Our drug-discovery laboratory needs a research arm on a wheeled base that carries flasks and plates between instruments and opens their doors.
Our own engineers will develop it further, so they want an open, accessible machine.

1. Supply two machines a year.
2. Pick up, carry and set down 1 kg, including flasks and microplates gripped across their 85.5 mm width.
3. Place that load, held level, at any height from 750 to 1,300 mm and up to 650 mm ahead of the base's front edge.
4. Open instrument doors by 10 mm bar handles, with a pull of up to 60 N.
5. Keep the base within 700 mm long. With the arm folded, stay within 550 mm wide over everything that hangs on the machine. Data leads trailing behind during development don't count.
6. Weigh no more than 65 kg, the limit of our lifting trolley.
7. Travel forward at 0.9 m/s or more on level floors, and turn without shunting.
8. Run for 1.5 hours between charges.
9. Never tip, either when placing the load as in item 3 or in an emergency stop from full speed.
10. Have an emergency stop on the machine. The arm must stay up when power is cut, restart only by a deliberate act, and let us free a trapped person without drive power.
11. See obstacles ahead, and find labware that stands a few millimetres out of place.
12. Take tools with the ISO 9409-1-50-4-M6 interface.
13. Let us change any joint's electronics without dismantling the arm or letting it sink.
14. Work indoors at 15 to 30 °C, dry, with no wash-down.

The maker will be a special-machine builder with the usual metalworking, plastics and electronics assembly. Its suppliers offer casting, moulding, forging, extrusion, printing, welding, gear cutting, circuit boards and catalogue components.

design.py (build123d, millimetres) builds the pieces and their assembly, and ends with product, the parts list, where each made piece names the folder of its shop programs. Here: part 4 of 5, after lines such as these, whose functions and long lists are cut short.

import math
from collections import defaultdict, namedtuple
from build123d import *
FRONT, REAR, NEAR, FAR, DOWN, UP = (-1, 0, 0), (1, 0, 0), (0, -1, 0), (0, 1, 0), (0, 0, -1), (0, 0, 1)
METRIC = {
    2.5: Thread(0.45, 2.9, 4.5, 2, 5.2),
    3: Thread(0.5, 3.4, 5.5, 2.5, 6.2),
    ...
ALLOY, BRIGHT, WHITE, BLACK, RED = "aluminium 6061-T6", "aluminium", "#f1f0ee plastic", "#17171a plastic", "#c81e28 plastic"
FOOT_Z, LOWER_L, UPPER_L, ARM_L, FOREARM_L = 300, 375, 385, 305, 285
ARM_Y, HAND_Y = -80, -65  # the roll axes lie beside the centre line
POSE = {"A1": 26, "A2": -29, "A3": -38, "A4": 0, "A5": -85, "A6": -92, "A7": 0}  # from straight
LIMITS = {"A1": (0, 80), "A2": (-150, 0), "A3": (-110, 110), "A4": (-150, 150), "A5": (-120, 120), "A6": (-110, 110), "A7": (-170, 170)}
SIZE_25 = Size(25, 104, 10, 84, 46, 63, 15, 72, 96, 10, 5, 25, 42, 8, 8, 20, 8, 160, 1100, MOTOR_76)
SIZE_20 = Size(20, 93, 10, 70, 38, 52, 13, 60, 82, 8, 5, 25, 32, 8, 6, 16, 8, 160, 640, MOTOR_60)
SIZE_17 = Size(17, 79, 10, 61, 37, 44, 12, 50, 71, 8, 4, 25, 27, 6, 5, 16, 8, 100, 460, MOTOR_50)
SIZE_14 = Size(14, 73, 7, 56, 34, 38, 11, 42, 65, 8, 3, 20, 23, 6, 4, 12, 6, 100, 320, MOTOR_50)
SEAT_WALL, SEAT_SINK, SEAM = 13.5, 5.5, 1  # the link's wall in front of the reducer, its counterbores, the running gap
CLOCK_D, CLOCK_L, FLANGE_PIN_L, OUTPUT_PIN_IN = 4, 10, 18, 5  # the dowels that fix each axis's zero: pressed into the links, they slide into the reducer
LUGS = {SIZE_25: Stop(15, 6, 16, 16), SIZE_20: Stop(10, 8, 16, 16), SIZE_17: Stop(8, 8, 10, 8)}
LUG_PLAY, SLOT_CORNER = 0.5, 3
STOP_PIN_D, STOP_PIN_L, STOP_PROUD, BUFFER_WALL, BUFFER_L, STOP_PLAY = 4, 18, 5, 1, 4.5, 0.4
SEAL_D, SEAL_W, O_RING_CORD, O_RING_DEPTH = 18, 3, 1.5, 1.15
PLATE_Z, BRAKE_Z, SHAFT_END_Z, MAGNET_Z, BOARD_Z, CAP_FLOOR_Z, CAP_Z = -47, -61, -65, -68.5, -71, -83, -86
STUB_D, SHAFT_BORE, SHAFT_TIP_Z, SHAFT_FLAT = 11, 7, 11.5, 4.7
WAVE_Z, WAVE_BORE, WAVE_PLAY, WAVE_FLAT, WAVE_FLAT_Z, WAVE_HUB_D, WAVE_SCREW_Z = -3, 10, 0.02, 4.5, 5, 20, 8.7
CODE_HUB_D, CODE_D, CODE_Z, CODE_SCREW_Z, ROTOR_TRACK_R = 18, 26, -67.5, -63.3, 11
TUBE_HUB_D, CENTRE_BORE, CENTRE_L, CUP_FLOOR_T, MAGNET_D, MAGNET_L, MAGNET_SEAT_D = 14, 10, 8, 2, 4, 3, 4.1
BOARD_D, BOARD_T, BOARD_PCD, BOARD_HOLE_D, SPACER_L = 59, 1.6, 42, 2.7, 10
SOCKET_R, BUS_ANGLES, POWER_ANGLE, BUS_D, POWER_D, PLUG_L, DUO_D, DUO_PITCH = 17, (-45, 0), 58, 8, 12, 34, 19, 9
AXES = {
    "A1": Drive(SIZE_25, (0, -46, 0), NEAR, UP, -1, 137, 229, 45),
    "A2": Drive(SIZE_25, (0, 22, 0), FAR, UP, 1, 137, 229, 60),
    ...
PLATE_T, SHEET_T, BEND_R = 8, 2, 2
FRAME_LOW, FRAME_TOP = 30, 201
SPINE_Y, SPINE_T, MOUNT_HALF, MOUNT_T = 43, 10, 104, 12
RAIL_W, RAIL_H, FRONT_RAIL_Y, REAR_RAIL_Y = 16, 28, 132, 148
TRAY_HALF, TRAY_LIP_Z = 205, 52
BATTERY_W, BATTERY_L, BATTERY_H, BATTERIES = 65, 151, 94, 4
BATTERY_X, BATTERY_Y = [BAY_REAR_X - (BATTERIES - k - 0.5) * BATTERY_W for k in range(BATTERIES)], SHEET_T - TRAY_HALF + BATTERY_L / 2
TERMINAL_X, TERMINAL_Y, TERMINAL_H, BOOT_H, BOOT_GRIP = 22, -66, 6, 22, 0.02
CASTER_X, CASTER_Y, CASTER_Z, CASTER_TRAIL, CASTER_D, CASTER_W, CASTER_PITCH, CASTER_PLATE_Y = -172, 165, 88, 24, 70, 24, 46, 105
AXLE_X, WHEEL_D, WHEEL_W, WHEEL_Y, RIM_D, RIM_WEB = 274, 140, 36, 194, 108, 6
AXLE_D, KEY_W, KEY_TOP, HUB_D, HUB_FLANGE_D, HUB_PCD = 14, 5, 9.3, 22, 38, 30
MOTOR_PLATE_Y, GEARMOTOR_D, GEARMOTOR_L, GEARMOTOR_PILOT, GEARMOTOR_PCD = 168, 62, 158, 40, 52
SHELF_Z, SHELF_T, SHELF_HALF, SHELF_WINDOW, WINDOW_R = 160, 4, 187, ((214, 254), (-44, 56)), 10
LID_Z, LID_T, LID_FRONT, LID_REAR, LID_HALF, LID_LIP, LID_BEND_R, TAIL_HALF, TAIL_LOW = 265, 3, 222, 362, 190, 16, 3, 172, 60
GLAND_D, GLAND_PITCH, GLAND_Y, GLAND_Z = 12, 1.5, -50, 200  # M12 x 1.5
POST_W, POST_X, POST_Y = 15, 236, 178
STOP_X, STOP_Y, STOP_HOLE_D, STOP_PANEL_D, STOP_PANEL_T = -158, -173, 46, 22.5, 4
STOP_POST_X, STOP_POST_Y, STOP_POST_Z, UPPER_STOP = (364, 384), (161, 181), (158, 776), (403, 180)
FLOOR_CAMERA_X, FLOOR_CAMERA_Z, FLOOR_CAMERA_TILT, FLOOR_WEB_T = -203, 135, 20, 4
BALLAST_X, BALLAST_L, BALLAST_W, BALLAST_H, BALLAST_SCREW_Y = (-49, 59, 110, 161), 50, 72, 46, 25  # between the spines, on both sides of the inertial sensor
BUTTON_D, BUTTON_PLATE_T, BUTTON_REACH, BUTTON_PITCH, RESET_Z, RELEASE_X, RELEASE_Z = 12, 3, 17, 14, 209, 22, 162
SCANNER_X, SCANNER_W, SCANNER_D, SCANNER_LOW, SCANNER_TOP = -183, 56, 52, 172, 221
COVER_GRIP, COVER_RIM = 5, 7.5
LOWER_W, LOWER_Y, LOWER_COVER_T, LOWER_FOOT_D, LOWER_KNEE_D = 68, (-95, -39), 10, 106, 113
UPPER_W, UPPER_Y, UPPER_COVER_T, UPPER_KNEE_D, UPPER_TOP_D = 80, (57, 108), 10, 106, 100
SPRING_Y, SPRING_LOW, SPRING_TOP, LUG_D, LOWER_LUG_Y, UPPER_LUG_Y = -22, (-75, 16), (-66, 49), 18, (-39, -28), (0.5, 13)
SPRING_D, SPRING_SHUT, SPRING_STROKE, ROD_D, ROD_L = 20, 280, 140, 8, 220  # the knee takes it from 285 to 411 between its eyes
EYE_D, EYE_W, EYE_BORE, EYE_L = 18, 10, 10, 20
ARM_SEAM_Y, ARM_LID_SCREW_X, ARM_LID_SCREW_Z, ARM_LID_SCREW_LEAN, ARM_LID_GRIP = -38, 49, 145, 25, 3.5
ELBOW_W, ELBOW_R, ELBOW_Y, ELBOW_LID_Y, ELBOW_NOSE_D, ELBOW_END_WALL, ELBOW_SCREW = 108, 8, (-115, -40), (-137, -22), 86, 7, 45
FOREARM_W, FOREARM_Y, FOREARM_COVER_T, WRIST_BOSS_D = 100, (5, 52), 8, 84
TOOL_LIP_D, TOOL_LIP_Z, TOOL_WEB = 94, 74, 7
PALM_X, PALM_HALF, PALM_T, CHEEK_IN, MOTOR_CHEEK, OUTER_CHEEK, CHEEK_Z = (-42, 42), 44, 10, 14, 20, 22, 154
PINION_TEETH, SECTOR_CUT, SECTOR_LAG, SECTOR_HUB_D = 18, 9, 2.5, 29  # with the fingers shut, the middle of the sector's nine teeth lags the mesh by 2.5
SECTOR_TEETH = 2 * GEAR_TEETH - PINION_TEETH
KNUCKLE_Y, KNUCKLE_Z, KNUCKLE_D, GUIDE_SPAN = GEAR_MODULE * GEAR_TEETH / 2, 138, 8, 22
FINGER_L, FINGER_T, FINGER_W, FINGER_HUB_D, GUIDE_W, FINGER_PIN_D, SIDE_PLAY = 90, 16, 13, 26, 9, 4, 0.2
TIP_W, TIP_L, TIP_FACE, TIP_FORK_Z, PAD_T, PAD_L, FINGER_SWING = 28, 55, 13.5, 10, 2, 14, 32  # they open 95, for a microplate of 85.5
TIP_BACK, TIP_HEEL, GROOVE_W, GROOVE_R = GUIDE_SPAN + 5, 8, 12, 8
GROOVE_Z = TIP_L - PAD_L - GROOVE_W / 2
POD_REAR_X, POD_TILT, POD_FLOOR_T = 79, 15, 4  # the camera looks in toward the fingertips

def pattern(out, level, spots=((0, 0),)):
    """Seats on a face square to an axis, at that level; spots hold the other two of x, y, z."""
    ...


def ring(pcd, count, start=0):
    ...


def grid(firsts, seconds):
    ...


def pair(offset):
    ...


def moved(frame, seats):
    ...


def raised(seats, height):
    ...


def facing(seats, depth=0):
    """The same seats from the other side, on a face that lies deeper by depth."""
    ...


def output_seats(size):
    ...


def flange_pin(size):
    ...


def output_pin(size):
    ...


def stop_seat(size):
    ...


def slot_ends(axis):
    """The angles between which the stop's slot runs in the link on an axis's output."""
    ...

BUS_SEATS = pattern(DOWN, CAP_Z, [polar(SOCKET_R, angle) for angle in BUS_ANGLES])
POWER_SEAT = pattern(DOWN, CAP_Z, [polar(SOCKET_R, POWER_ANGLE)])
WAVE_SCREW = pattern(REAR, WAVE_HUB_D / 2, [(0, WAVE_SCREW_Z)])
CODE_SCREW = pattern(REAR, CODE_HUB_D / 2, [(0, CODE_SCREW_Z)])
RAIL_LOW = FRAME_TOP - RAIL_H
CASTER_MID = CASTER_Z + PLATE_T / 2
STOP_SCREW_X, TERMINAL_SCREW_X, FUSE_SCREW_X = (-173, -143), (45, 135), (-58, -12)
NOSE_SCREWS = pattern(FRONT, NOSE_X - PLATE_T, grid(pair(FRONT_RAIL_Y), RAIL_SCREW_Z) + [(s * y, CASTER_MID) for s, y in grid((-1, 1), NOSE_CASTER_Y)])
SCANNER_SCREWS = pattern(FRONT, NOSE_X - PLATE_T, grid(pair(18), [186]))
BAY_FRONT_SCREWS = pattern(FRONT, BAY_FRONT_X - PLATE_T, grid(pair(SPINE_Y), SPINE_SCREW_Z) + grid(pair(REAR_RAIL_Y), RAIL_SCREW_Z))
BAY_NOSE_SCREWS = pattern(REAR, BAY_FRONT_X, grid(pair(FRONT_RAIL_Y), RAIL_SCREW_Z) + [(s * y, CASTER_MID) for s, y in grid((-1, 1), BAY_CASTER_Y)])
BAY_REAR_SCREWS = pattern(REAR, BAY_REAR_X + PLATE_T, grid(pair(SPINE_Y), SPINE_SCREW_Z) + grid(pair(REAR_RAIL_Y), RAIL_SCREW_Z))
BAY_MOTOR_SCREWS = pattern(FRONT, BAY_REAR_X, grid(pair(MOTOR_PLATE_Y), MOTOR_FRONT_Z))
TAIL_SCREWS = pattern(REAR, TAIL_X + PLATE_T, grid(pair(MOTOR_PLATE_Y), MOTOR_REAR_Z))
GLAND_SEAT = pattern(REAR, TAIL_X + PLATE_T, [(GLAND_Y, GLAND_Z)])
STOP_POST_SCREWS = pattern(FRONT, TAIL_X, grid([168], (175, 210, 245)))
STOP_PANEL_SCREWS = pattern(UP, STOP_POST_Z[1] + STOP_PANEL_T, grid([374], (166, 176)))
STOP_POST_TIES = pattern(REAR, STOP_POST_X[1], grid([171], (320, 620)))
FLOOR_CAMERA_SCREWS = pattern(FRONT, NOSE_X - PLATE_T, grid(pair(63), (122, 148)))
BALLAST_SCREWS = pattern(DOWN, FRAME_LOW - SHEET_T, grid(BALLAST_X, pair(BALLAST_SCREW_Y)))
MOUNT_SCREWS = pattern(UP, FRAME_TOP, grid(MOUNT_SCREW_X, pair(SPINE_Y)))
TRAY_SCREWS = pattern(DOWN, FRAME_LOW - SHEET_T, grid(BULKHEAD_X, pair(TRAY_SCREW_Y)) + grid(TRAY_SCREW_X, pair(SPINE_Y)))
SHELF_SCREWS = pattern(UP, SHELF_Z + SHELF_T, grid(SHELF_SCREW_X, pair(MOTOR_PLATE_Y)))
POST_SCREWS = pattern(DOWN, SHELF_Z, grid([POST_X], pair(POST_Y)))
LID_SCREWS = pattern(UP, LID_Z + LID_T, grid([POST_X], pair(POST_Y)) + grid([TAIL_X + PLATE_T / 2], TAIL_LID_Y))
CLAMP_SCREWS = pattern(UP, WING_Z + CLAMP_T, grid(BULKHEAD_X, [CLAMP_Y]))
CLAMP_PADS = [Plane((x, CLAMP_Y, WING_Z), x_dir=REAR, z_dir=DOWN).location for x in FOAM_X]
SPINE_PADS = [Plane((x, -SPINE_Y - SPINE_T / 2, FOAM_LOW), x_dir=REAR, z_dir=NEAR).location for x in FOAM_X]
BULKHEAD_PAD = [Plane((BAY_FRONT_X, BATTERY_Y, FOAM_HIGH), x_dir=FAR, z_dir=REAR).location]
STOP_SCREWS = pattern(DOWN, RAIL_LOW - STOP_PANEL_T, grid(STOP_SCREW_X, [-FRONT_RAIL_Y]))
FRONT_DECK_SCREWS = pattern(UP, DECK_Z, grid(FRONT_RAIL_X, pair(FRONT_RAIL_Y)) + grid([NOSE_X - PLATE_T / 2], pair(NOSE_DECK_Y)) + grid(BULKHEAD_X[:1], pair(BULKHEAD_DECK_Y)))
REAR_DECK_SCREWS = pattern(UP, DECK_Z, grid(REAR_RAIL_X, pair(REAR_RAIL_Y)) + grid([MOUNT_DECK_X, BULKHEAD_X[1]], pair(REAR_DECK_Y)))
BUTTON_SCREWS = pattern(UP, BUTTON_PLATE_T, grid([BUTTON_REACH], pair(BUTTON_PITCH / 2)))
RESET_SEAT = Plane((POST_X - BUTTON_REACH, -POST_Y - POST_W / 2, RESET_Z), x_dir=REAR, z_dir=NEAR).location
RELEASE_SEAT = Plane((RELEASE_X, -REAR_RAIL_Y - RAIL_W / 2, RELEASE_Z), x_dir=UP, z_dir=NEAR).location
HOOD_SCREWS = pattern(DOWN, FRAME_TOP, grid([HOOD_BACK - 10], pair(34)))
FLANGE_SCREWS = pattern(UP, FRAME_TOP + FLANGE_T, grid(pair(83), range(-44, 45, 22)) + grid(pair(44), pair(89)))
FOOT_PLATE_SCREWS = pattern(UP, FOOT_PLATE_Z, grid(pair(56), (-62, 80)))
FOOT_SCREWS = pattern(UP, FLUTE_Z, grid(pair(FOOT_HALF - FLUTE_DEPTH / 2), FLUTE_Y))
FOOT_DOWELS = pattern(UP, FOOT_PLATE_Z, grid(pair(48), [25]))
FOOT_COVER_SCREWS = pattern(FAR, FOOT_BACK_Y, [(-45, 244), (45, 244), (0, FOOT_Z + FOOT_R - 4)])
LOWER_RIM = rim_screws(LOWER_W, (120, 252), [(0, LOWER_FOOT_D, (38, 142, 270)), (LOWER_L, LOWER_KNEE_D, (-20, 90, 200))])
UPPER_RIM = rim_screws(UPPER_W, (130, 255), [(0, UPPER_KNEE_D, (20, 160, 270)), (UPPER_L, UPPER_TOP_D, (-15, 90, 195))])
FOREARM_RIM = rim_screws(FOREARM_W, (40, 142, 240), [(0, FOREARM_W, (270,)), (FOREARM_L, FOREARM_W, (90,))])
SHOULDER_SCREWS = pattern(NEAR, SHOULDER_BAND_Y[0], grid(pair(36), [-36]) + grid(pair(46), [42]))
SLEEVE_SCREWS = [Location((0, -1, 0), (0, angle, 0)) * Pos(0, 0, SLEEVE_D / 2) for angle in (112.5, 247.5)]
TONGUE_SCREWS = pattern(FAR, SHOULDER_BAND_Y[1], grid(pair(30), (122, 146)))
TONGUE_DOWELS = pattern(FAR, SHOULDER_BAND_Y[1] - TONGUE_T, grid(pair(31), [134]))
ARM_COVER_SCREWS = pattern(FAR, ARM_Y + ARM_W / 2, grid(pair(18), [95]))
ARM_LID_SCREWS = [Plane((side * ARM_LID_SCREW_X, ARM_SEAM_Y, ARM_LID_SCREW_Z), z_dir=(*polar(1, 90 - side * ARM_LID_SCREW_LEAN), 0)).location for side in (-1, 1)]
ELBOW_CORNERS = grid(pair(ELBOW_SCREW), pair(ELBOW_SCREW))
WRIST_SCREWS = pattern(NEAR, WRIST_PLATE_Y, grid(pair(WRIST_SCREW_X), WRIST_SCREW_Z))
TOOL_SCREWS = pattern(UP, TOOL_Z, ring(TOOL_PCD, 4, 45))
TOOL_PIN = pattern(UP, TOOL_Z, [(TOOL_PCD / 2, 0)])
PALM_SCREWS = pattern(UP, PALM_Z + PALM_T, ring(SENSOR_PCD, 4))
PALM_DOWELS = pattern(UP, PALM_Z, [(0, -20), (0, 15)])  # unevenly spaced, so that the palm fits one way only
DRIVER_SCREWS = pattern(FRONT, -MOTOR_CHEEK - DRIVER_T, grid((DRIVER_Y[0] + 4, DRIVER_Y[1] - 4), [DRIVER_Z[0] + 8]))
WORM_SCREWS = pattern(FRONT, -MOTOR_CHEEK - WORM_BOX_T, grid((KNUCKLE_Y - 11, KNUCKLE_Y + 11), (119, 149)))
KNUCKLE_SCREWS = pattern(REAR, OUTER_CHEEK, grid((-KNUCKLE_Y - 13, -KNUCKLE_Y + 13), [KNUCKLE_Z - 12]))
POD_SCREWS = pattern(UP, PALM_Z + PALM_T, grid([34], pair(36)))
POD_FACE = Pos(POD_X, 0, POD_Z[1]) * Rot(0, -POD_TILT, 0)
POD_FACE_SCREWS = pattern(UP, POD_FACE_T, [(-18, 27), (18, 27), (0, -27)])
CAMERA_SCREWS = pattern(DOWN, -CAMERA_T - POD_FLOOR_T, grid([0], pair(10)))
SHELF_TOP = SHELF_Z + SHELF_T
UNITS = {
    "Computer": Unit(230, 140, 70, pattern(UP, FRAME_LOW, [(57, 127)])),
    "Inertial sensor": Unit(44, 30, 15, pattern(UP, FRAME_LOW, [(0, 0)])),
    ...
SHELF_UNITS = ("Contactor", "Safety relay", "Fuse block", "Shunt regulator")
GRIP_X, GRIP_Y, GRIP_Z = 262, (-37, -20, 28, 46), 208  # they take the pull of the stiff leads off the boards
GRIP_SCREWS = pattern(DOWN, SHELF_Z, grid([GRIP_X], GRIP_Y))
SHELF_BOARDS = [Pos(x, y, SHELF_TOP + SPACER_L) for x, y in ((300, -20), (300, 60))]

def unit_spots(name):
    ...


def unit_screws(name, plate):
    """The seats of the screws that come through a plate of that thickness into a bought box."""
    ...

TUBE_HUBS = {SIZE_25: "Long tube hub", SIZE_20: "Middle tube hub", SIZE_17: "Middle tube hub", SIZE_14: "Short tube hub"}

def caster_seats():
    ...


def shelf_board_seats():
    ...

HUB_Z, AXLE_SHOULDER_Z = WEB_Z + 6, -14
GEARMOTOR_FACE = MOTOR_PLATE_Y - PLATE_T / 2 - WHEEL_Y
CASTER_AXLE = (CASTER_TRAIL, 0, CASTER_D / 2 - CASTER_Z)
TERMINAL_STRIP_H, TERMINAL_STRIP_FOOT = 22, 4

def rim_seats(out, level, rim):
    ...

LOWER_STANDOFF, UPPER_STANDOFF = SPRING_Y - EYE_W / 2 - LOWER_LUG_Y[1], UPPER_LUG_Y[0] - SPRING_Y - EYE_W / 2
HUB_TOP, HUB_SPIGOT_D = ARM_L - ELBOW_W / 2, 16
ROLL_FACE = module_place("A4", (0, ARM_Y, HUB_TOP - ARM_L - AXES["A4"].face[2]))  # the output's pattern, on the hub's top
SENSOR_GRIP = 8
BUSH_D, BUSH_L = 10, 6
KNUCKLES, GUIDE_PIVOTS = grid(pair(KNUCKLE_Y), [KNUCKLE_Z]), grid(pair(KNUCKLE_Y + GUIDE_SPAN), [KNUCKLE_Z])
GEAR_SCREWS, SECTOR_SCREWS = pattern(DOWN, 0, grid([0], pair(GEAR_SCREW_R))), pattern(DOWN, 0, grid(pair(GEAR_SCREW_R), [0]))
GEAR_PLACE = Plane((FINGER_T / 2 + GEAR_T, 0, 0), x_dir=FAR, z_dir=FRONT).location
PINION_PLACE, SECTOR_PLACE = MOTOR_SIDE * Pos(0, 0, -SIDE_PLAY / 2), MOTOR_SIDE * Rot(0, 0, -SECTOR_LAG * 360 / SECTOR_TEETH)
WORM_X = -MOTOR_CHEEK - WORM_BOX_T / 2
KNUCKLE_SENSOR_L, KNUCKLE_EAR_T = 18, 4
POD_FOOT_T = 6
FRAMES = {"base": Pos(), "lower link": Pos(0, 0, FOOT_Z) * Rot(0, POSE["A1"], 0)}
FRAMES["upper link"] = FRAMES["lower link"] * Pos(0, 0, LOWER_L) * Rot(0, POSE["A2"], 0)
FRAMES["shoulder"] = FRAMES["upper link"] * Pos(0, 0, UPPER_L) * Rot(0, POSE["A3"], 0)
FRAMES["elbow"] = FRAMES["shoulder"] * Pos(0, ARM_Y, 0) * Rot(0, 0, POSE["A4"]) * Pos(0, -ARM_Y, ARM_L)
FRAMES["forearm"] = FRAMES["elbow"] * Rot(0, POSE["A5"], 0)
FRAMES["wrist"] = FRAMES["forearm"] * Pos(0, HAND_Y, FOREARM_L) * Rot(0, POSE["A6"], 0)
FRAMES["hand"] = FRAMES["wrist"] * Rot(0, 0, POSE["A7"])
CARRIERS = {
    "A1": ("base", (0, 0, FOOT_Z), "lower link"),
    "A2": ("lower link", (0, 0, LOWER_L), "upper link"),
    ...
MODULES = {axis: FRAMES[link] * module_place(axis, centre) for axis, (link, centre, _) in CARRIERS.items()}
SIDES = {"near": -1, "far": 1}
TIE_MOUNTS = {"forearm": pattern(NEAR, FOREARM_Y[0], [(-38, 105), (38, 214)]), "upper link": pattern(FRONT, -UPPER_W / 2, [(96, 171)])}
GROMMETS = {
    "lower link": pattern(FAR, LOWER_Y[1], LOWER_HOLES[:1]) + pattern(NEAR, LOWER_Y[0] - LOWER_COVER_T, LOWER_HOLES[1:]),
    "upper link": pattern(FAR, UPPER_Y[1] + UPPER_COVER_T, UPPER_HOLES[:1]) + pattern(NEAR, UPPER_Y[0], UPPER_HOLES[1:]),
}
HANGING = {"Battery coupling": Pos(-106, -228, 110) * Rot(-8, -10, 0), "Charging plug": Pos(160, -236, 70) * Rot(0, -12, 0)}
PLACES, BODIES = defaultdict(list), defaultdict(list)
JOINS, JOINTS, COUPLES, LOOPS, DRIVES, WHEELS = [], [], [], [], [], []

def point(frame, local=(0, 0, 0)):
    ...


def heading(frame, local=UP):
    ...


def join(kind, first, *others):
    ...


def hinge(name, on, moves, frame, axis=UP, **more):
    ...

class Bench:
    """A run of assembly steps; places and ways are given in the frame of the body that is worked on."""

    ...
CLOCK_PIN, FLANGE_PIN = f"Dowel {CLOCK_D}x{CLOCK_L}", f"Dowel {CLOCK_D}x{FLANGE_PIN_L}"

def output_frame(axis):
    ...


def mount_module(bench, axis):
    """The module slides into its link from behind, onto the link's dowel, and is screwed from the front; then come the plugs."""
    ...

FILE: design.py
def pinned(body, name, carries=(), hangs_on=(), place=Pos()):
    """A bare link lies on the press for its dowels and stop pin, so that no reducer or bearing takes that force;
    its stop buffer and pads are then bonded. Returns its bench and the link."""
    bench = Bench(body)
    link = bench.put(name, UP, place)
    for axis in carries:
        size, wall = AXES[axis].size, bench.on(body, MODULES[axis])
        join("press", link, *wall.seat(FLANGE_PIN, raised(flange_pin(size), SEAT_WALL - FLANGE_PIN_L)))
        if size not in LUGS:
            pin, = wall.seat(f"Stop pin {STOP_PIN_D}", raised(stop_seat(size), STOP_PROUD - STOP_PIN_L))
            join("press", pin, link)
            join("glue", pin, *wall.seat(f"Stop buffer {STOP_PIN_D}", raised(stop_seat(size), STOP_PROUD - BUFFER_L)))
    for axis in hangs_on:
        size, (start, end), skirt = AXES[axis].size, slot_ends(axis), bench.on(body, output_frame(axis))
        join("press", link, *skirt.seat(CLOCK_PIN, facing(output_pin(size), OUTPUT_PIN_IN - CLOCK_L)))
        if size in LUGS:
            low = size.flange_t + SEAT_WALL + SEAM + LUG_PLAY
            for seat in (Pos(0, 0, low) * Rot(0, 0, start), Pos(0, 0, low + LUGS[size].height) * Rot(0, 0, end) * Rot(180, 0, 0)):
                join("glue", link, skirt.put(f"Stop pad {size.number}", DOWN, seat, 30))
    return bench, link


def screw_output(bench, axis, web=None, length=None):
    size = AXES[axis].size
    bench.on(CARRIERS[axis][2], output_frame(axis)).screw(size.out_m, length or size.out_l, raised(output_seats(size), web or size.web))


# ---------------------------------------------------------------- order of assembly: the base
def fit_unit(bench, name, plate):
    bench.seat(name, UNITS[name].seats, 100)
    if plate <= LID_T:
        bench.screw(4, 10, unit_screws(name, plate), "Button screw")
    else:
        bench.screw(4, plate + 8, unit_screws(name, plate))


def fit_button(bench, name, seat):
    panel = bench.aside()
    panel.seat("Button plate", [seat])
    panel.seat("Push button", raised([seat], BUTTON_PLATE_T))
    panel.put("Button contact", FAR, seat)
    bench.bring(name, panel, NEAR)
    bench.screw(4, 10, moved(seat, BUTTON_SCREWS), "Button screw")


def build_caster_plate(side):
    bench, sign = Bench("base"), SIDES[side]
    bench.put("Caster plate", place=Pos(0, 0, CASTER_MID) * Rot(90 + 90 * sign, 0, 0))
    for name in ("Breaker", "Battery plug") if side == "near" else ():
        fit_unit(bench, name, PLATE_T)
    swivel = Pos(CASTER_X, sign * CASTER_Y, CASTER_Z)
    axle = swivel * Pos(CASTER_AXLE) * Rot(-90, 0, 0)
    wheel = bench.on(f"{side} caster wheel", axle).copy("Caster wheel")
    bench.step([bench.copy("Caster top", swivel), bench.on(f"{side} caster", swivel).copy("Caster fork"), wheel], DOWN)
    bench.screw(5, 10, moved(swivel, raised(caster_seats(), 2.5)))
    hinge(f"{side} caster", "base", f"{side} caster", swivel)
    hinge(f"{side} caster wheel", f"{side} caster", f"{side} caster wheel", axle)
    WHEELS.append([f"{side} caster wheel", wheel])
    return bench


def build_wheel_drive(side):
    bench, sign, name = Bench("base"), SIDES[side], f"{side} wheel"
    axle = Pos(AXLE_X, sign * WHEEL_Y, WHEEL_D / 2) * Rot(-90 * sign, 0, 0)
    bench.put("Motor plate", place=Pos(0, sign * MOTOR_PLATE_Y, 0))
    fixed, turning = bench.on("base", axle), bench.on(name, axle)
    gearmotor = fixed.step([fixed.copy("Wheel gearmotor"), turning.copy("Wheel shaft")], DOWN)
    fixed.screw(5, 16, pattern(UP, GEARMOTOR_FACE + PLATE_T, ring(GEARMOTOR_PCD, 4, 45)))
    wheel = turning.aside()
    rim, tyre = wheel.put("Wheel rim"), wheel.put("Tyre", DOWN)
    wheel.put("Wheel hub")
    wheel.screw(4, 12, pattern(UP, HUB_Z, ring(HUB_PCD, 4, 45)))
    turning.bring(name, wheel, UP)
    turning.seat("Axle washer", pattern(UP, HUB_Z))
    turning.screw(5, 12, pattern(UP, HUB_Z + 2), "Button screw")
    join("glue", rim, tyre)
    hinge(name, "base", name, axle, (0, 0, sign))
    DRIVES.append({"joint": name, "by": gearmotor, "rated": 10, "peak": 25, "speed": 820, "brake": True})
    WHEELS.append([name, tyre])
    return bench


def build_stop_post():
    bench, button = Bench("base"), Pos(*UPPER_STOP, STOP_POST_Z[1] + STOP_PANEL_T) * Rot(0, 0, 90)
    join("glue", bench.put("Stop post"), *bench.seat("Tie mount", STOP_POST_TIES))
    panel = bench.aside()
    panel.put("Stop panel")
    panel.put("Stop button", UP, button)
    panel.put("Stop contacts", DOWN, button * Pos(0, 0, -STOP_PANEL_T))
    bench.bring("upper stop button", panel, UP)
    bench.screw(4, 10, STOP_PANEL_SCREWS, "Button screw")
    return bench


def build_frame(bench):
    bench.put("Front bulkhead")
    for sign in SIDES.values():
        bench.put("Spine", REAR, Pos(0, sign * SPINE_Y, 0))
        bench.put("Rear rail", REAR, Pos(0, sign * REAR_RAIL_Y, 0))
    bench.screw(4, 16, BAY_FRONT_SCREWS)
    for side, sign in SIDES.items():
        bench.put("Front rail", FRONT, Pos(0, sign * FRONT_RAIL_Y, 0))
        bench.bring(f"{side} caster plate", build_caster_plate(side), FRONT)
    bench.screw(4, 16, BAY_NOSE_SCREWS, "Countersunk screw")
    nose = bench.aside()
    nose.put("Front plate")
    view = nose.aside()
    view.put("Floor camera mount")
    fit_unit(view, "Floor camera", FLOOR_WEB_T)
    nose.bring("floor camera", view, REAR)
    nose.screw(4, 16, FLOOR_CAMERA_SCREWS)
    bench.bring("front plate", nose, FRONT)
    bench.screw(4, 16, NOSE_SCREWS)
    bench.put("Rear bulkhead", REAR)
    bench.screw(4, 16, BAY_REAR_SCREWS)
    for side in SIDES:
        bench.bring(f"{side} wheel drive", build_wheel_drive(side), REAR)
    bench.screw(4, 16, BAY_MOTOR_SCREWS, "Countersunk screw")
    tail = bench.aside()
    tail.put("Rear plate")
    fit_unit(tail, "Wireless router", PLATE_T)
    tail.seat("Cable gland", GLAND_SEAT)
    tail.bring("stop post", build_stop_post(), REAR)
    tail.screw(4, 20, STOP_POST_SCREWS)
    bench.bring("rear plate", tail, REAR)
    bench.screw(4, 16, TAIL_SCREWS)
    bench.put("Mount plate")
    bench.screw(5, 20, MOUNT_SCREWS, "Countersunk screw")


def build_electrics(bench):
    bench.put("Laser scanner", UP, Pos(SCANNER_X, 0, 0))
    bench.screw(4, 16, SCANNER_SCREWS)
    stop = bench.aside()
    stop.put("Stop bracket")
    stop.put("Stop button", UP, Pos(STOP_X, STOP_Y, RAIL_LOW))
    stop.put("Stop contacts", DOWN, Pos(STOP_X, STOP_Y, RAIL_LOW - STOP_PANEL_T))
    bench.bring("stop button", stop, NEAR)
    bench.screw(4, 12, STOP_SCREWS)
    for name in ("Terminal strip", "Battery fuse"):
        bench.put(name, NEAR, Pos(0, -REAR_RAIL_Y, 0))
    bench.screw(4, 12, pattern(DOWN, RAIL_LOW - TERMINAL_STRIP_FOOT, grid(TERMINAL_SCREW_X + FUSE_SCREW_X, [-REAR_RAIL_Y])))
    fit_button(bench, "brake release", RELEASE_SEAT)

    tray = bench.aside()
    tray.put("Battery tray")
    for name in ("Computer", "Inertial sensor"):
        fit_unit(tray, name, SHEET_T)
    tray.seat("Ballast block", [Pos(x, 0, FRAME_LOW) for x in BALLAST_X], 100)
    tray.screw(4, 10, BALLAST_SCREWS, "Button screw")
    bench.bring("tray", tray, DOWN)
    bench.screw(4, 10, TRAY_SCREWS, "Button screw")
    join("glue", "Spine-1", *bench.seat("Battery pad", SPINE_PADS))
    join("glue", "Front bulkhead-1", *bench.seat("Battery pad", BULKHEAD_PAD))
    for x in BATTERY_X:
        bench.put("Battery", [(0, 0, TRAY_LIP_Z - FRAME_LOW + 1), (0, -200, 0)], Pos(x, BATTERY_Y, FRAME_LOW))
    clamp = bench.aside()
    join("glue", clamp.put("Battery clamp"), *clamp.seat("Battery pad", CLAMP_PADS))
    bench.bring("battery clamp", clamp, [(0, 0, TERMINAL_H + 2), (0, -100, 0)])
    bench.screw(4, 20, CLAMP_SCREWS)
    for k, x in enumerate(BATTERY_X):
        for name, offset in zip(("Terminal boot", "Minus boot"), pair(TERMINAL_X)):
            join("press", f"Battery-{k + 1}", bench.put(name, [(0, 0, TERMINAL_H + 1), (0, -60, 0)], Pos(x + offset, BATTERY_Y + TERMINAL_Y, FRAME_LOW + BATTERY_H)))

    shelf = bench.aside()
    shelf.put("Shelf")
    shelf.put("Shelf grommet", travel=10)
    for name in SHELF_UNITS:
        fit_unit(shelf, name, SHELF_T)
    shelf.seat("Board spacer", raised(shelf_board_seats(), -BOARD_T - SPACER_L))
    shelf.seat("Drive board", SHELF_BOARDS)
    shelf.screw(2.5, 16, shelf_board_seats())
    shelf.seat("Lid post", [Pos(POST_X, y, SHELF_TOP) for y in pair(POST_Y)])
    shelf.seat("Cord grip", [Pos(GRIP_X, y, SHELF_TOP) for y in GRIP_Y])
    shelf.screw(4, 12, POST_SCREWS + GRIP_SCREWS)
    bench.bring("shelf", shelf, UP)
    bench.screw(4, 12, SHELF_SCREWS)
    fit_button(bench, "reset button", RESET_SEAT)
    lid = bench.aside()
    lid.put("Lid")
    for name in ("Motion controller", "Converter"):
        fit_unit(lid, name, LID_T)
    bench.bring("lid", lid, UP)
    bench.screw(4, 10, LID_SCREWS, "Button screw")


def build_decks(bench):
    front = bench.aside()
    front.put("Front deck")
    front.put("Scanner hood")
    front.seat("Tapping screw", HOOD_SCREWS)
    bench.bring("front deck", front, UP)
    bench.put("Rear deck")
    bench.screw(4, 10, FRONT_DECK_SCREWS + REAR_DECK_SCREWS, "Button screw")
    for name, place in HANGING.items():
        body = name.lower()
        bench.on(body, place).put(name, NEAR)
        JOINTS.append({"name": body, "type": "ball", "on": "base", "moves": body, "at": point(place), "axis": heading(place), "range": [-10, 10], "slack": True})


# ---------------------------------------------------------------- order of assembly: column, arm and hand
def close_link(bench, cover, out, level, rim):
    bench.put(cover, out)
    bench.screw(2.5, 10, raised(rim_seats(out, level, rim), COVER_GRIP))


def spring_line(knee):
    """The gas spring's length, and its lean toward the rear, in the lower link at that angle of the knee."""
    top = (Pos(0, 0, LOWER_L) * Rot(0, knee, 0) * Pos(SPRING_TOP[0], 0, SPRING_TOP[1])).position
    return math.hypot(top.X - SPRING_LOW[0], top.Z - SPRING_LOW[1]), math.degrees(math.atan2(top.X - SPRING_LOW[0], top.Z - SPRING_LOW[1]))


def build_gas_spring(bench):
    """Its 300 N open the knee with up to 25 N m. Past its dead centre at -115 they hold the column folded, with up to 17 N m,
    which the knee's rating covers."""
    length, lean = spring_line(POSE["A2"])
    foot = FRAMES["lower link"] * Pos(SPRING_LOW[0], SPRING_Y, SPRING_LOW[1]) * Rot(0, lean, 0)
    head, spring = foot * Pos(0, 0, length), Bench("spring tube", foot)
    rod = spring.on("spring rod", head)
    spring.step([spring.copy("Gas spring tube"), rod.copy("Gas spring rod"), rod.copy("Gas spring eye")], UP)
    ends = (("lower link", "Lower spring sleeve", pattern(FAR, LOWER_LUG_Y[1], [SPRING_LOW]), LOWER_STANDOFF, 20), ("upper link", "Upper spring sleeve", pattern(NEAR, UPPER_LUG_Y[0], [SPRING_TOP]), UPPER_STANDOFF, 40))
    for link, name, seats, _, _ in ends:
        spring.on(link).put(name, tuple(heading(seats[0], DOWN)), seats[0])
    bench.on("lower link").bring("gas spring", spring, FRONT)
    for link, _, seats, standoff, screw in ends:
        bench.on(link).seat("Washer", raised(seats, standoff + EYE_W + 0.1))
        bench.on(link).screw(6, screw, raised(seats, standoff + EYE_W + 1.7))
    lengths, leans = zip(*[spring_line(knee) for knee in range(LIMITS["A2"][0], LIMITS["A2"][1] + 1)])
    hinge("spring swing", "lower link", "spring tube", foot, FAR, range=[math.floor(min(leans) - lean), math.ceil(max(leans) - lean)])
    JOINTS.append({"name": "spring stroke", "type": "slide", "on": "spring tube", "moves": "spring rod", "at": point(head), "axis": heading(head), "range": [math.floor(min(lengths) - length), math.ceil(max(lengths) - length)]})
    LOOPS.append({"between": ["spring rod", "upper link"], "at": point(head), "axis": FAR})


def build_column(bench):
    bench.put("Foot flange")
    bench.screw(5, 16, raised(FLANGE_SCREWS, -5.5))
    plate = bench.put("Foot plate")
    bench.screw(8, 35, raised(FOOT_PLATE_SCREWS, -8.5))
    join("press", plate, *bench.seat("Dowel 6x20", raised(FOOT_DOWELS, -10)))
    bench.bring("pinned foot housing", pinned("base", "Foot housing", carries=["A1"])[0], UP)
    bench.screw(6, 25, FOOT_SCREWS)
    mount_module(bench, "A1")
    bench.put("Foot cover", FAR)
    bench.screw(3, 10, raised(FOOT_COVER_SCREWS, 4))

    lower, upper = bench.on("lower link"), bench.on("upper link")
    lower.bring("pinned lower link", pinned("lower link", "Lower link", carries=["A2"], hangs_on=["A1"])[0], NEAR)
    screw_output(bench, "A1")
    mount_module(bench, "A2")
    close_link(lower, "Lower link cover", NEAR, LOWER_Y[0], LOWER_RIM)
    upper.bring("pinned upper link", pinned("upper link", "Upper link", hangs_on=["A2", "A3"])[0], FAR)
    screw_output(bench, "A2")
    build_gas_spring(bench)


def build_shoulder():
    bench, roll_axis = pinned("shoulder", "Shoulder plate", carries=["A3"])[0], Pos(0, ARM_Y, 0)
    mount_module(bench, "A3")
    bench.put("Shoulder sleeve", FAR)
    bench.screw(3, 8, SLEEVE_SCREWS, "Button screw")
    roll, mount = pinned("shoulder", "Roll mount", carries=["A4"], place=roll_axis)
    join("press", mount, *roll.seat("Dowel 4x12", raised(TONGUE_DOWELS, -6)))
    mount_module(roll, "A4")
    bench.bring("roll drive", roll, NEAR)
    bench.screw(5, 16, TONGUE_SCREWS, "Countersunk screw")
    cover = bench.put("Arm cover", UP, roll_axis)
    bench.screw(3, 10, ARM_COVER_SCREWS, "Button screw")
    bench.put("Arm lid", NEAR, roll_axis)
    bench.seat("Tapping screw", moved(roll_axis, raised(ARM_LID_SCREWS, ARM_LID_GRIP)))
    bench.put("Shoulder cover", NEAR)
    bench.screw(3, 10, raised(SHOULDER_SCREWS, 4))
    strap = bench.copy("Cable strap", roll_axis)
    bench.steps.append({"put": [strap], "in_place": "wound"})
    join("tie", strap, cover)
    return bench


def build_forearm():
    bench = pinned("forearm", "Forearm", carries=["A6"], hangs_on=["A5"])[0]
    mount_module(bench, "A6")
    wrist = bench.on("wrist")
    wrist.bring("pinned wrist bracket", pinned("wrist", "Wrist bracket", carries=["A7"], hangs_on=["A6"])[0], NEAR)
    screw_output(bench, "A6")
    mount_module(bench, "A7")
    wrist.put("Wrist sleeve", DOWN)
    wrist.screw(2.5, 16, raised(WRIST_SCREWS, 10))
    build_hand(bench.on("hand"))
    return bench


def build_arm(bench):
    upper, elbow, forearm = (bench.on(link) for link in ("upper link", "elbow", "forearm"))
    upper.bring("shoulder", build_shoulder(), NEAR)
    screw_output(bench, "A3")
    close_link(upper, "Upper link cover", FAR, UPPER_Y[1], UPPER_RIM)

    roll, hub = pinned("elbow", "Roll hub", hangs_on=["A4"], place=Pos(0, ARM_Y, -ARM_L))
    join("press", hub, *roll.seat(CLOCK_PIN, moved(ROLL_FACE, raised(output_pin(SIZE_17), -CLOCK_L / 2))))
    elbow.bring("pinned roll hub", roll, UP)
    elbow.bring("pinned elbow block", pinned("elbow", "Elbow block", carries=["A5"])[0], UP)
    screw_output(bench, "A4", HUB_TOP + ELBOW_END_WALL - AXES["A4"].face[2], 50)
    elbow.put("Elbow hatch")
    mount_module(bench, "A5")
    for name, out, level in (("Elbow lid", NEAR, ELBOW_Y[0]), ("Elbow frame", FAR, ELBOW_Y[1])):
        elbow.put(name, out)
        elbow.screw(3, 20, raised(pattern(out, level, ELBOW_CORNERS), 14))

    forearm.bring("forearm", build_forearm(), FAR)
    screw_output(bench, "A5")
    close_link(forearm, "Forearm cover", FAR, FOREARM_Y[1], FOREARM_RIM)
    for body, seats in GROMMETS.items():
        bench.on(body).seat("Grommet", seats, 8)
    for body, seats in TIE_MOUNTS.items():
        join("glue", f"{body.capitalize()}-1", *bench.on(body).seat("Tie mount", seats))


def build_finger(side):
    """A finger link with its gear, a guide link and the tip on both; returns its bench and its gears.
    The near link carries the sector; the far one turns freely on the motor's shaft, on two bushes."""
    sign, hand = SIDES[side], FRAMES["hand"]
    knuckle, pivot = hand * Pos(0, sign * KNUCKLE_Y, KNUCKLE_Z), hand * Pos(0, sign * (KNUCKLE_Y + GUIDE_SPAN), KNUCKLE_Z)
    link = Bench(f"{side} finger", knuckle)
    bar, gears = link.put("Finger link"), {}
    if side == "near":
        gears["sector"] = link.put("Finger sector", FRONT, SECTOR_PLACE)
        link.screw(3, 12, moved(SECTOR_PLACE, SECTOR_SCREWS), "Countersunk screw")
    else:
        join("press", bar, *link.seat("Finger bush", raised(pattern(REAR, FINGER_T / 2) + pattern(FRONT, -FINGER_T / 2), -BUSH_L)))
    gears[side] = link.put("Finger gear", REAR, GEAR_PLACE)
    link.screw(3, 12, moved(GEAR_PLACE, GEAR_SCREWS), "Countersunk screw")
    tip = link.on(f"{side} fingertip", knuckle * Pos(0, 0, FINGER_L) * Rot(0, 0, 90 - 90 * sign))
    fork, pins = tip.put("Fingertip"), pattern(REAR, -TIP_W / 2, grid((0, GUIDE_SPAN), [0]))
    join("glue", fork, *[tip.put("Finger pad", NEAR, Pos(0, -TIP_FACE, GROOVE_Z + z) * Rot(90, 0, 0)) for z in pair((GROOVE_W + PAD_L) / 2)])
    join("press", fork, *tip.seat("Dowel 4x28", pins[:1]))
    link.on(f"{side} guide", pivot).put("Guide link", (0, sign, 0))
    join("press", fork, *tip.seat("Dowel 4x28", pins[1:]))
    opens = (-sign, 0, 0)
    hinge("fingers" if side == "near" else "far finger", "hand", f"{side} finger", knuckle, opens, range=[0, FINGER_SWING])
    hinge(f"{side} guide", "hand", f"{side} guide", pivot, opens, range=[0, FINGER_SWING])
    hinge(f"{side} fingertip", f"{side} finger", f"{side} fingertip", knuckle * Pos(0, 0, FINGER_L), opens, range=[-FINGER_SWING, 0])
    LOOPS.append({"between": [f"{side} fingertip", f"{side} guide"], "at": point(pivot, (0, 0, FINGER_L)), "axis": heading(hand, REAR)})
    return link, gears


def hang_finger(bench, side, palm):
    """A finger comes in from its side, and its guide link is pinned to the palm; returns its gears."""
    finger, gears = build_finger(side)
    bench.bring(f"{side} finger", finger, (0, SIDES[side], 0))
    join("press", palm, *bench.seat("Dowel 4x40", pattern(REAR, -MOTOR_CHEEK, [GUIDE_PIVOTS[side == "far"]]), 60))
    return gears

def build_hand(bench):
    press, disc = pinned("hand", "Tool flange", hangs_on=["A7"])
    join("press", disc, *press.seat("Dowel 6x12", raised(TOOL_PIN, -6)))
    bench.bring("pinned tool flange", press, UP)
    screw_output(bench, "A7", TOOL_WEB, 16)
    bench.put("Force sensor")
    bench.screw(6, 16, raised(TOOL_SCREWS, SENSOR_GRIP))
    press = bench.aside()  # the palm gets its dowels and bushes first, which spares the sensor their force
    palm = press.put("Palm")
    join("press", palm, *press.seat(CLOCK_PIN, facing(PALM_DOWELS, -CLOCK_L / 2)))
    join("press", palm, *press.seat("Finger bush", pattern(REAR, CHEEK_IN, KNUCKLES) + pattern(FRONT, -CHEEK_IN, KNUCKLES[:1])))
    bench.bring("palm", press, UP)
    bench.screw(4, 12, raised(PALM_SCREWS, -4.5))
    gears = hang_finger(bench, "far", palm)
    shaft = bench.on("finger pinion", bench.frame * Pos(0, KNUCKLE_Y, KNUCKLE_Z))
    pinion = shaft.put("Finger pinion", UP, PINION_PLACE, 40)
    knob = bench.on("finger knob", bench.frame * Pos(WORM_X, KNUCKLE_Y, 0))
    *gearmotor, spindle = bench.step([bench.copy("Finger gearmotor"), shaft.copy("Finger shaft"), knob.copy("Finger motor shaft")], FRONT)
    bench.screw(3, 30, WORM_SCREWS)
    gears |= hang_finger(bench, "near", palm)  # all teeth get lithium grease
    near = bench.on("near finger", bench.frame)
    axle, = near.seat("Dowel 8x40", pattern(REAR, -MOTOR_CHEEK, KNUCKLES[:1]), 60)
    join("glue", axle, gears["near"], gears["sector"], *near.seat("Finger magnet", pattern(REAR, CHEEK_IN + BUSH_L, KNUCKLES[:1])))
    join("glue", gearmotor[0], bench.put("Motor cover", UP, Pos(WORM_X, KNUCKLE_Y, 0)))
    join("glue", spindle, knob.put("Finger knob"))
    bench.put("Finger driver", FRONT)
    bench.screw(3, 20, DRIVER_SCREWS)
    bench.put("Finger encoder", REAR)
    bench.screw(3, 10, raised(KNUCKLE_SCREWS, KNUCKLE_EAR_T))
    hinge("finger pinion", "hand", "finger pinion", shaft.frame, FRONT)
    hinge("finger knob", "hand", "finger knob", knob.frame)
    COUPLES.append({"follows": "finger pinion", "drive": "fingers", "ratio": SECTOR_TEETH / PINION_TEETH, "between": [pinion, gears["sector"]]})
    COUPLES.append({"follows": "far finger", "drive": "fingers", "ratio": 1, "between": [gears["far"], gears["near"]]})
    # The gearmotor's 1.7 N m (2.5 at peak) and 7 rpm pass the spur stage of 44:18 at 98%.
    # Each jaw presses with 19 N at the rated torque; a short squeeze at the peak gives 29 N, which the worm then holds without current.
    DRIVES.append({"joint": "fingers", "by": gearmotor, "rated": 4, "peak": 6, "speed": 17})

    pod = bench.aside()
    pod.put("Camera pod")
    face = pod.on("hand", bench.frame * POD_FACE)
    camera = face.put("Stereo camera")
    face.screw(3, 10, CAMERA_SCREWS)
    join("press", camera, face.put("Camera plug", FAR, travel=30))
    face.put("Pod face")
    face.seat("Tapping screw", POD_FACE_SCREWS)
    bench.bring("camera", pod, REAR)
    bench.screw(3, 12, raised(POD_SCREWS, POD_FOOT_T))


def build_robot():
    bench = Bench("base")
    for stage in (build_frame, build_electrics, build_decks, build_column, build_arm):
        stage(bench)
    return bench.steps


# ---------------------------------------------------------------- parts list
def made(material, finish, *names):
    return {name: {"folder": name.lower().replace(" ", "_"), "material": material, "finish": finish} for name in names}


def bought(what, material, finish, grams=None, threads=None):
    return {"bought": what, "material": material, "finish": finish, **({"grams": grams} if grams else {}), **({"threads": threads} if threads else {})}


def threads(seats, d, depth, pitch=None, male=False):
    return [{"male": male, "d": d, "pitch": pitch or METRIC[d].pitch, "from": point(seat), "to": point(seat, (0, 0, -depth))} for seat in seats]


def module_parts():
    parts = {}
    for size in (SIZE_25, SIZE_20, SIZE_17, SIZE_14):
        motor, reducer = size.motor, f"strain wave reducer unit, size {size.number}, {size.ratio}:1, with crossed roller bearing"
        parts |= made(ALLOY, BRIGHT, f"Motor housing {size.number}", f"Bearing plate {motor.collar_d}", f"Joint cap {motor.body_d}", TUBE_HUBS[size])
        parts |= made("alloy steel 42CrMo4", "steel", f"Rotor shaft {motor.d}")  # quenched and tempered as sold
        for name, share in (("Circular spline", 0.17), ("Roller outer ring", 0.44), ("Roller inner ring", 0.25), ("Flexspline", 0.06), ("Wave generator", 0.08)):
            tapped = {"Roller inner ring": threads(output_seats(size), size.out_m, size.ring_t - 1), "Wave generator": threads(WAVE_SCREW, 4, (WAVE_HUB_D - WAVE_BORE) / 2)}.get(name)
            parts[f"{name} {size.number}"] = bought(reducer, "bearing steel 100Cr6", "steel", round(share * size.grams), tapped)
        parts[f"O-ring {size.number}"] = {"bought": f"ORING {size.pilot_d + 4}x{O_RING_CORD}"}
        parts |= made("rubber NBR", "black rubber", f"Stop pad {size.number}") if size in LUGS else {}
        kit = f"frameless brushless motor {motor.d} mm, 48 V, {motor.torque} N m, with Hall sensors and thermistor"
        parts[f"Stator {motor.d}"] = bought(kit, "electrical steel M270-35A", "copper", motor.stator_grams)
        parts[f"Rotor {motor.d}"] = bought(kit, "steel C45", "blackened steel", motor.rotor_grams)
        spring_brake = f"spring-applied brake {motor.brake_d} mm, 48 V 7 W, {motor.brake_torque} N m"
        parts[f"Brake {motor.brake_d}"] = bought(spring_brake, "steel C45", "zinc steel", motor.brake_grams)
        parts[f"Brake disc {motor.brake_d}"] = bought(spring_brake, "steel C45", "blackened steel", 12)
    connectors = (("Bus", BUS_D, "4 poles, 60 V 4 A", "JST GH", "cable plug", "#1d9c62 plastic", 8),
                  ("Power", POWER_D, "L-coded, 4 poles, 63 V 16 A", "Micro-Fit", "duo plug with screw terminals and two cable glands", BLACK, 20))
    for name, d, kind, tail, plug, finish, grams in connectors:
        outside = threads(pattern(UP, 0), d, CAP_FLOOR_Z - CAP_Z, 1, male=True) + threads(pattern(UP, 10), d, 7, 1, male=True)
        parts[f"{name} socket"] = bought(f"keyed M{d} panel socket, {kind}, with 110 mm leads to a {tail} plug", "brass C360", "nickel", d - 2, outside)
        parts[f"{name} plug"] = bought(f"keyed M{d} {plug}, {kind}", "TPU", finish, grams, threads(pattern(DOWN, 4), d, 6, 1))
    return parts | made("stainless steel 303", "stainless steel", "Output tube") | made("FR4", "green", "Drive board") | {
        "Bearing inner ring": {"bought": "BEARING 6801"},
        "Bearing outer ring": {"bought": "BEARING 6801"},
        "Wave spring": bought("gap-type wave spring that clings in a 21 mm bore, 1.2 high when free", "spring steel", "blackened steel") | {"flexible": True},
        "Lip seal": bought("shaft seal 12 x 18 x 3", "rubber NBR", "black rubber"),
        "Code wheel": bought("reflective code wheel 26 mm on a set-screw hub, 576 lines (212 an inch)", ALLOY, BRIGHT, 4, threads(CODE_SCREW, 2.5, (CODE_HUB_D - STUB_D) / 2)),
        "Output magnet": bought(f"encoder magnet {MAGNET_D} x {MAGNET_L}, NdFeB N35H, magnetised across its diameter", "steel C45", "nickel"),
        f"Stop pin {STOP_PIN_D}": bought(f"hardened dowel pin ISO 8734, {STOP_PIN_D} x {STOP_PIN_L}", "bearing steel 100Cr6", "steel"),
        f"Stop buffer {STOP_PIN_D}": bought(f"polyurethane tube {STOP_PIN_D + 2 * BUFFER_WALL} x {STOP_PIN_D}, cut to {BUFFER_L}", "TPU", BLACK),
        "Lead bush": bought("insulating bush 8 x 6 x 8.5", "PA6", WHITE),
        "Board spacer": bought("spacer sleeve 5 x 2.7 x 10", "brass C360", "nickel"),
        "Tube bush": bought("polymer plain bush 6 x 7 x 6", "acetal (POM)", BLACK),
    }


def unit_part(name, what, finish, grams, material="ABS"):
    return {name: bought(what, material, finish, grams, threads(pattern(DOWN, 0, unit_spots(name)), 4, 11))}


def base_parts():
    gearmotor, caster, stop = "brushless planetary gear motor 48 V 150 W, 25:1, with encoder, Hall sensors and 0.5 N m brake", "swivel caster 70 mm, 50 kg", "emergency stop button 22 mm, two opening contacts"
    button, boot = "push button 12 mm, one closing contact, 60 V 5 A", "insulated push-on battery terminal 6.3"
    return {
        **made(ALLOY, BRIGHT, "Front plate", "Front bulkhead", "Rear bulkhead", "Rear plate", "Spine", "Mount plate", "Front rail", "Rear rail", "Caster plate", "Motor plate", "Shelf", "Lid post", "Stop bracket", "Wheel rim"),
        **made(ALLOY, BRIGHT, "Floor camera mount", "Stop post", "Stop panel"),
        **made("aluminium 5052-H32", BRIGHT, "Front deck", "Rear deck", "Battery tray", "Lid", "Button plate"),
        **made("bakelite", "#3a2a22 plastic", "Battery clamp"),
        **made("steel C45", "zinc steel", "Ballast block"),
        **made("stainless steel 303", "stainless steel", "Wheel hub"),
        **made("PA12", WHITE, "Scanner hood"),
        **made("foam", "black rubber", "Battery pad"),
        "Tyre": bought("polyurethane tyre 140 x 36, for bonding", "TPU", "black rubber", 270),
        "Wheel gearmotor": bought(gearmotor, "steel C45", "black paint", 1500, threads(pattern(UP, GEARMOTOR_FACE, ring(GEARMOTOR_PCD, 4, 45)), 5, 11)),
        "Wheel shaft": bought(gearmotor, "steel C45", "steel", 100, threads(pattern(UP, HUB_Z - 0.5), 5, 13)),
        "Axle washer": bought("washer 5.3 x 20 x 2", "stainless steel 304", "stainless steel"),
        "Caster top": bought(caster, "steel DC01", "zinc steel", 90),
        "Caster fork": bought(caster, "steel DC01", "zinc steel", 110),
        "Caster wheel": bought(caster, "PA6", "black rubber", 90),
        "Battery": bought("lithium iron phosphate battery 12.8 V 9 Ah, for use four in series, 16 A, and 32 A for 10 s", "ABS", BLACK, 1300),
        "Terminal boot": bought(f"{boot}, red", "PVC", RED, 4),
        "Minus boot": bought(f"{boot}, black", "PVC", BLACK, 4),
        "Battery fuse": bought("covered fuse holder with a bolt-down fuse 58 V 30 A", "PA6", BLACK, 35),
        "Push button": bought(button, "PA6", "#1f62c0 plastic", 5, threads(pattern(UP, -BUTTON_PLATE_T), BUTTON_D, 9, 1, male=True)),
        "Button contact": bought(button, "PA6", BLACK, 6, threads(pattern(UP, 0), BUTTON_D, 11, 1)),
        "Charging plug": bought("charging plug 60 V 50 A, taped", "PC", "#b4c88c plastic", 30),
        "Battery coupling": bought("battery coupling 60 V 50 A, both halves, taped", "PC", "#b4c88c plastic", 60),
        "Terminal strip": bought("barrier terminal strip, 6 ways, 60 V 40 A", "PA6", "#b9bcc0 plastic", 90),
        "Stop button": bought(stop, "PA6", RED, 20, threads(pattern(UP, -STOP_PANEL_T), 22, 12, 1, male=True)),
        "Stop contacts": bought(stop, "PA6", BLACK, 45, threads(pattern(UP, 0), 22, 15, 1)),
        "Shelf grommet": bought("grommet strip for 4 mm plate, 260 long", "rubber EPDM", "black rubber"),
        "Cord grip": bought("stand-off cable clamp for 5 to 6 mm", "PA6", BLACK, 3, threads(pattern(DOWN, 0), 4, 11)),
        "Cable gland": {"bought": f"GLAND M{GLAND_D}", "finish": BLACK},
        "Laser scanner": bought("laser scanner 24 V 4 W", "PC", BLACK, 150, threads(moved(Pos(-SCANNER_X, 0, 0), raised(SCANNER_SCREWS, -PLATE_T)), 4, 11)),
        **unit_part("Computer", "fanless computer 24 V 45 W with CAN FD", "black paint", 1500, ALLOY),
        **unit_part("Wireless router", "wireless router 24 V 5 W", BLACK, 180),
        **unit_part("Inertial sensor", "inertial sensor 24 V", BLACK, 30),
        **unit_part("Motion controller", "motion controller 24 V 6 W, three CAN FD lines", "black paint", 300, ALLOY),
        **unit_part("Converter", "DC converter 48 V to 24 V 150 W", BRIGHT, 420, ALLOY),
        **unit_part("Contactor", "DC contactor 60 V 50 A with a second pole of 5 A, coil 24 V", BLACK, 130),
        **unit_part("Safety relay", "two-channel safety relay 24 V, three outputs, monitored manual reset", "#e0c020 plastic", 150),
        **unit_part("Fuse block", "fuse block 58 V, 5 A each for converter, charger and control rail", "#2456b0 plastic", 70),
        **unit_part("Shunt regulator", "shunt regulator for servo drives, set to 56 V, 300 W for short times", BRIGHT, 120, ALLOY),
        **unit_part("Breaker", "main switch and circuit breaker 60 V 16 A, curve C", BLACK, 90),
        **unit_part("Battery plug", "battery connector 60 V 50 A", RED, 50),
        **unit_part("Floor camera", "depth camera, 87 x 58 degrees, from 0.28 m on, with a USB 3 lead out of its back", "black paint", 100, ALLOY),
    }


def arm_parts():
    spring, gearmotor = f"gas spring 8/20, stroke {SPRING_STROKE}, {SPRING_SHUT + SPRING_STROKE} extended, 300 N", "self-locking worm gear motor 24 V, 1.7 N m at 7 rpm, with its motor's shaft out at the rear end"
    return {
        **made(ALLOY, "white paint", "Foot flange"),
        **made(ALLOY, BRIGHT, "Foot plate", "Foot housing", "Lower link", "Lower link cover", "Upper link", "Upper link cover", "Shoulder plate", "Roll mount", "Roll hub", "Elbow block", "Elbow hatch"),
        **made(ALLOY, BRIGHT, "Forearm", "Forearm cover", "Wrist bracket", "Tool flange", "Palm", "Finger link", "Guide link", "Fingertip"),
        **made("stainless steel 303", "stainless steel", "Lower spring sleeve", "Upper spring sleeve"),
        **made("steel C45", "steel", "Finger gear", "Finger pinion", "Finger sector"),
        **made("PA12", WHITE, "Foot cover", "Shoulder cover", "Shoulder sleeve", "Arm cover", "Arm lid", "Elbow lid", "Elbow frame", "Wrist sleeve", "Motor cover", "Finger knob", "Camera pod", "Pod face"),
        **made("rubber EPDM", "#8b8880 rubber", "Finger pad"),
        "Gas spring tube": bought(spring, "steel C45", "black paint", 210),
        "Gas spring rod": bought(spring, "steel C45", "chrome", 90),
        "Gas spring eye": bought(spring, "steel C45", "black paint", 25),
        "Washer": {"bought": "ISO7089 M6"},
        "Cable strap": bought("hook-and-loop strap, 18 wide", "fabric", "black fabric", 8),
        "Grommet": bought("cable grommet for a 22 mm hole", "rubber EPDM", "black rubber"),
        "Tie mount": bought("self-adhesive cable tie mount 19 x 19", "PA6", WHITE),
        "Force sensor": bought("six-axis force and torque sensor 24 V, 200 N, with CAN FD in and out", ALLOY, "#8f8c84 paint", 220, threads(raised(PALM_SCREWS, -PALM_T), 4, 9)),
        "Finger gearmotor": bought(gearmotor, "zinc", "steel", 150),
        "Finger shaft": bought(gearmotor, "steel C45", "steel", 22),
        "Finger motor shaft": bought(gearmotor, "steel C45", "steel", 1),
        "Finger driver": bought("miniature DC motor controller 24 V 2 A, with encoder input and CAN FD", ALLOY, BRIGHT, 20),
        "Finger bush": bought("plain bush 8 x 10 x 6", "sintered bronze", "bronze"),
        "Finger magnet": {"bought": "MAGNET 6x1.5"},  # magnetised across its diameter
        "Finger encoder": bought("magnetic angle encoder 26 mm, 3.3 V", ALLOY, "steel", 25),
        "Stereo camera": bought("short-range stereo camera, USB 3", ALLOY, "black paint", 60, threads(raised(CAMERA_SCREWS, -POD_FLOOR_T), 3, 8)),
        "Camera plug": bought("right-angle USB 3 Micro-B plug of a 5 m active lead", "PVC", BLACK, 6),
        "Tapping screw": {"bought": "TAPPING 2.9x9.5"},
    }


def standard_parts():
    """Screws and dowels, by the sizes that end their names. Cap screws are class 12.9 and countersunk ones 10.9, both
    zinc-flake coated; button screws are A2. Every screw that runs in metal goes in with medium thread lock."""
    norms = {"Cap screw": "ISO4762", "Button screw": "ISO7380", "Countersunk screw": "ISO10642", "Set screw": "ISO4026", "Dowel": "ISO2338"}
    return {name: {"bought": name.replace(kind, norm), "finish": "zinc steel" if norm in ("ISO4762", "ISO10642") else "stainless steel"} for name in PLACES for kind, norm in norms.items() if name.startswith(kind)}


# ---------------------------------------------------------------- harness
# A route lists a link's name, then points in that link; it may begin and end in a joint's plug.
Plug = namedtuple("Plug", "axis socket")
BUS_IN, BUS_OUT = BUS_SEATS
POWER_IN, POWER_OUT = [POWER_SEAT[0] * Pos(x, 0) for x in pair(DUO_PITCH / 2)]
BLACK_LEAD, RED_LEAD, WHITE_LEAD, GREY_LEAD, SPIRAL_WRAP = "black rubber", "#c0303c plastic", "#dcd8d8 plastic", "#85868e plastic", "#a4a9b6 plastic"
GRIPPED = [[(GRIP_X + dx, y, GRIP_Z) for dx in (6, 0, -6)] for y in GRIP_Y]
RUNS = {
    "Batteries to fuse": (4, RED_LEAD, ["base", (-61.5, -193.5, 146), (-60, -191, 158), (-53, -178, 166), (-46, -160, 163)]),
    "Fuse to plug": (4, RED_LEAD, ["base", (-26, -160, 163), (-30, -182, 168), (-60, -195, 172), (-88, -189, 166), (-106, -184, 148), (-108, -180, 120)]),
    "Plug to breaker": (4, RED_LEAD, ["base", (-126, -178, 120), (-125, -181, 154), (-122, -164, 165), (-121, -153, 163), (-120, -143, 154)]),
    "Breaker to coupling": (4, RED_LEAD, ["base", (-104, -146, 154), (-104, -162, 168), (-104, -192, 169), (-109, -222, 150), "battery coupling", (-112, -228, 110),
        (-110, -229, 96)]),
    "Coupling to contactor": (4, RED_LEAD, ["battery coupling", (-98, -229, 97), (-100, -228, 111), "base", (-97, -222, 148), (-86, -198, 176), (-40, -176, 186),
        (150, -176, 186), (196, -168, 190), (217, -154, 198)]),
    "Between the contactors": (4, RED_LEAD, ["base", (232, -136, 222), (232, -123, 235), (232, -107, 235), (232, -94, 222)]),
    "Contactor to strip": (4, RED_LEAD, ["base", (220, -103, 188), (207, -116, 186), (204, -150, 184), (186, -172, 180), (150, -186, 181), (110, -200, 178),
        (88, -197, 169), (83, -180, 163)]),
    "Batteries to strip": (4, BLACK_LEAD, ["base", (177.5, -193.5, 146), (173, -196, 160), (157, -200, 167), (135, -197, 163), (122, -180, 160)]),
    "Contactor's inlet to fuses": (3, RED_LEAD, ["base", (228, -151, 222), (240, -151, 235), (266, -147, 229), (280, -143, 202)]),
    "Fuses to strip, charging": (3, RED_LEAD, ["base", (285, -158, 184), (275, -180, 185), (245, -193, 186), (200, -194, 188), (95, -194, 187), (66, -195, 177), (58, -180, 168)]),
    "Fuses to first contactor, control": (3, RED_LEAD, ["base", (270, -136, 186), (251, -138, 186)]),
    "Between the contactors, control": (3, RED_LEAD, ["base", (232, -123, 184), (232, -107, 184)]),
    "Contactor to strip, control": (3, RED_LEAD, ["base", (216, -98, 183), (204, -112, 181), (201, -150, 179), (185, -170, 175), (150, -190, 176), (100, -204, 173),
        (76, -198, 165), (70, -180, 161)]),
    "Strip to brake release": (4, BLACK_LEAD, ["base", (64, -136, 160), (58, -118, 160), (42, -111, 161), (26, -118, 162), (22, -134, 162)]),
    "Strip to fuses": (3, BLACK_LEAD, ["base", (109, -180, 166), (118, -194, 172), (160, -198, 176), (245, -198, 178), (285, -184, 180), (298, -158, 180)]),
    "Fuses to converter": (4, BLACK_LEAD, ["base", (300, -132, 202), (300, -120, 228), (300, -90, 235), (300, -40, 230), (300, 15, 221), (300, 37, 229), (300, 45, 241)]),
    "Converter to controller": (4, BLACK_LEAD, ["base", (270, 22, 252), (270, -22, 252)]),
    "Converter to relay": (4, BLACK_LEAD, ["base", (322, 44, 241), (322, 32, 220), (322, -20, 212), (322, -78, 205)]),
    "Converter to router": (4, BLACK_LEAD, ["base", (330, 100, 241), (330, 100, 211), (349, 100, 194), (361, 100, 195), (372, 100, 206)]),
    "Converter to computer": (5, BLACK_LEAD, ["base", (245, 56, 252), (229, 50, 235), (234, 44, 200), (234, 40, 150), (210, 20, 124), (180, 18, 116), (150, 22, 98),
        (130, 38, 85), (126, 57, 80)]),
    "Controller to computer": (5, BLACK_LEAD, ["base", (256, -30, 241), (252, -18, 220), (244, 14, 190), (238, 26, 145), (208, 10, 112), (175, 8, 102), (135, 14, 90),
        (112, 36, 82), (108, 57, 80)]),
    "Computer to router": (5, BLACK_LEAD, ["base", (172, 110, 66), (213, 110, 70), (230, 108, 110), (270, 100, 126), (330, 70, 128), (366, 60, 160), (370, 60, 206)]),
    "Computer to scanner": (5, BLACK_LEAD, ["base", (0, 57, 80), (-5, 35, 87), (-40, 12, 130), (-100, 4, 158), (-135, 0, 182), (-155, 0, 186)]),
    "Computer to inertial sensor": (3, BLACK_LEAD, ["base", (20, 57, 72), (18, 35, 70), (10, 12, 62), (8, 5, 45)]),
    "Computer to floor camera": (4, BLACK_LEAD, ["base", (-30, 57, 80), (-36, 35, 84), (-60, 16, 100), (-100, 7, 122), (-140, 3, 142), (-180, 0, 143.4), (-203, 0, 135)]),
    "Relay to stop button": (4, BLACK_LEAD, ["base", (264, -94, 215), (253, -112, 213), (232, -115, 205), (208, -122, 196), (203, -156, 192), (185, -168, 192),
        (100, -168, 192), (-40, -168, 192), (-84, -170, 190), (-112, -178, 176), (-136, -184, 152)]),
    "Relay to first contactor": (3, BLACK_LEAD, ["base", (264, -98, 195), (256, -112, 195), (246, -129, 195)]),
    "Relay to second contactor": (3, BLACK_LEAD, ["base", (264, -88, 190), (251, -88, 190)]),
    "Upper stop button to relay": (4, BLACK_LEAD, ["base", (403, 180, 730), (398, 176, 700), (392, 171, 660), (392, 171, 640), (392, 171, 450), (392, 171, 260), (390, 167, 216),
        (388, 152, 194), (368, 146, 188), (346, 142, 190), (338, 128, 208), (339, 100, 227), (338, 40, 228), (337, -40, 226), (334, -78, 222)]),
    "Relay to reset button": (3, BLACK_LEAD, ["base", (268, -102, 215), (263, -125, 214), (257, -152, 212), (244, -165, 210), (226, -167, 209)]),
    "Relay to controller": (3, BLACK_LEAD, ["base", (280, -90, 230), (280, -90, 241)]),
    "Strip to shunt regulator": (5, BLACK_LEAD, ["base", (106, -136, 160), (112, -112, 156), (140, -55, 141), (170, -16, 136), (205, 0, 132), (240, 8, 150), (246, 20, 190),
        (246, 48, 204), (246, 80, 192), (246, 101.5, 185)]),
    "Strip to near wheel board": (5, BLACK_LEAD, ["base", (87, -136, 160), (93, -110, 154), (122, -55, 136), (168, -14, 130), (205, -8, 130), (231, -14, 150), (238, -18, 196),
        *GRIPPED[1][::-1], (296, -24, 204), (318, -27, 180)]),
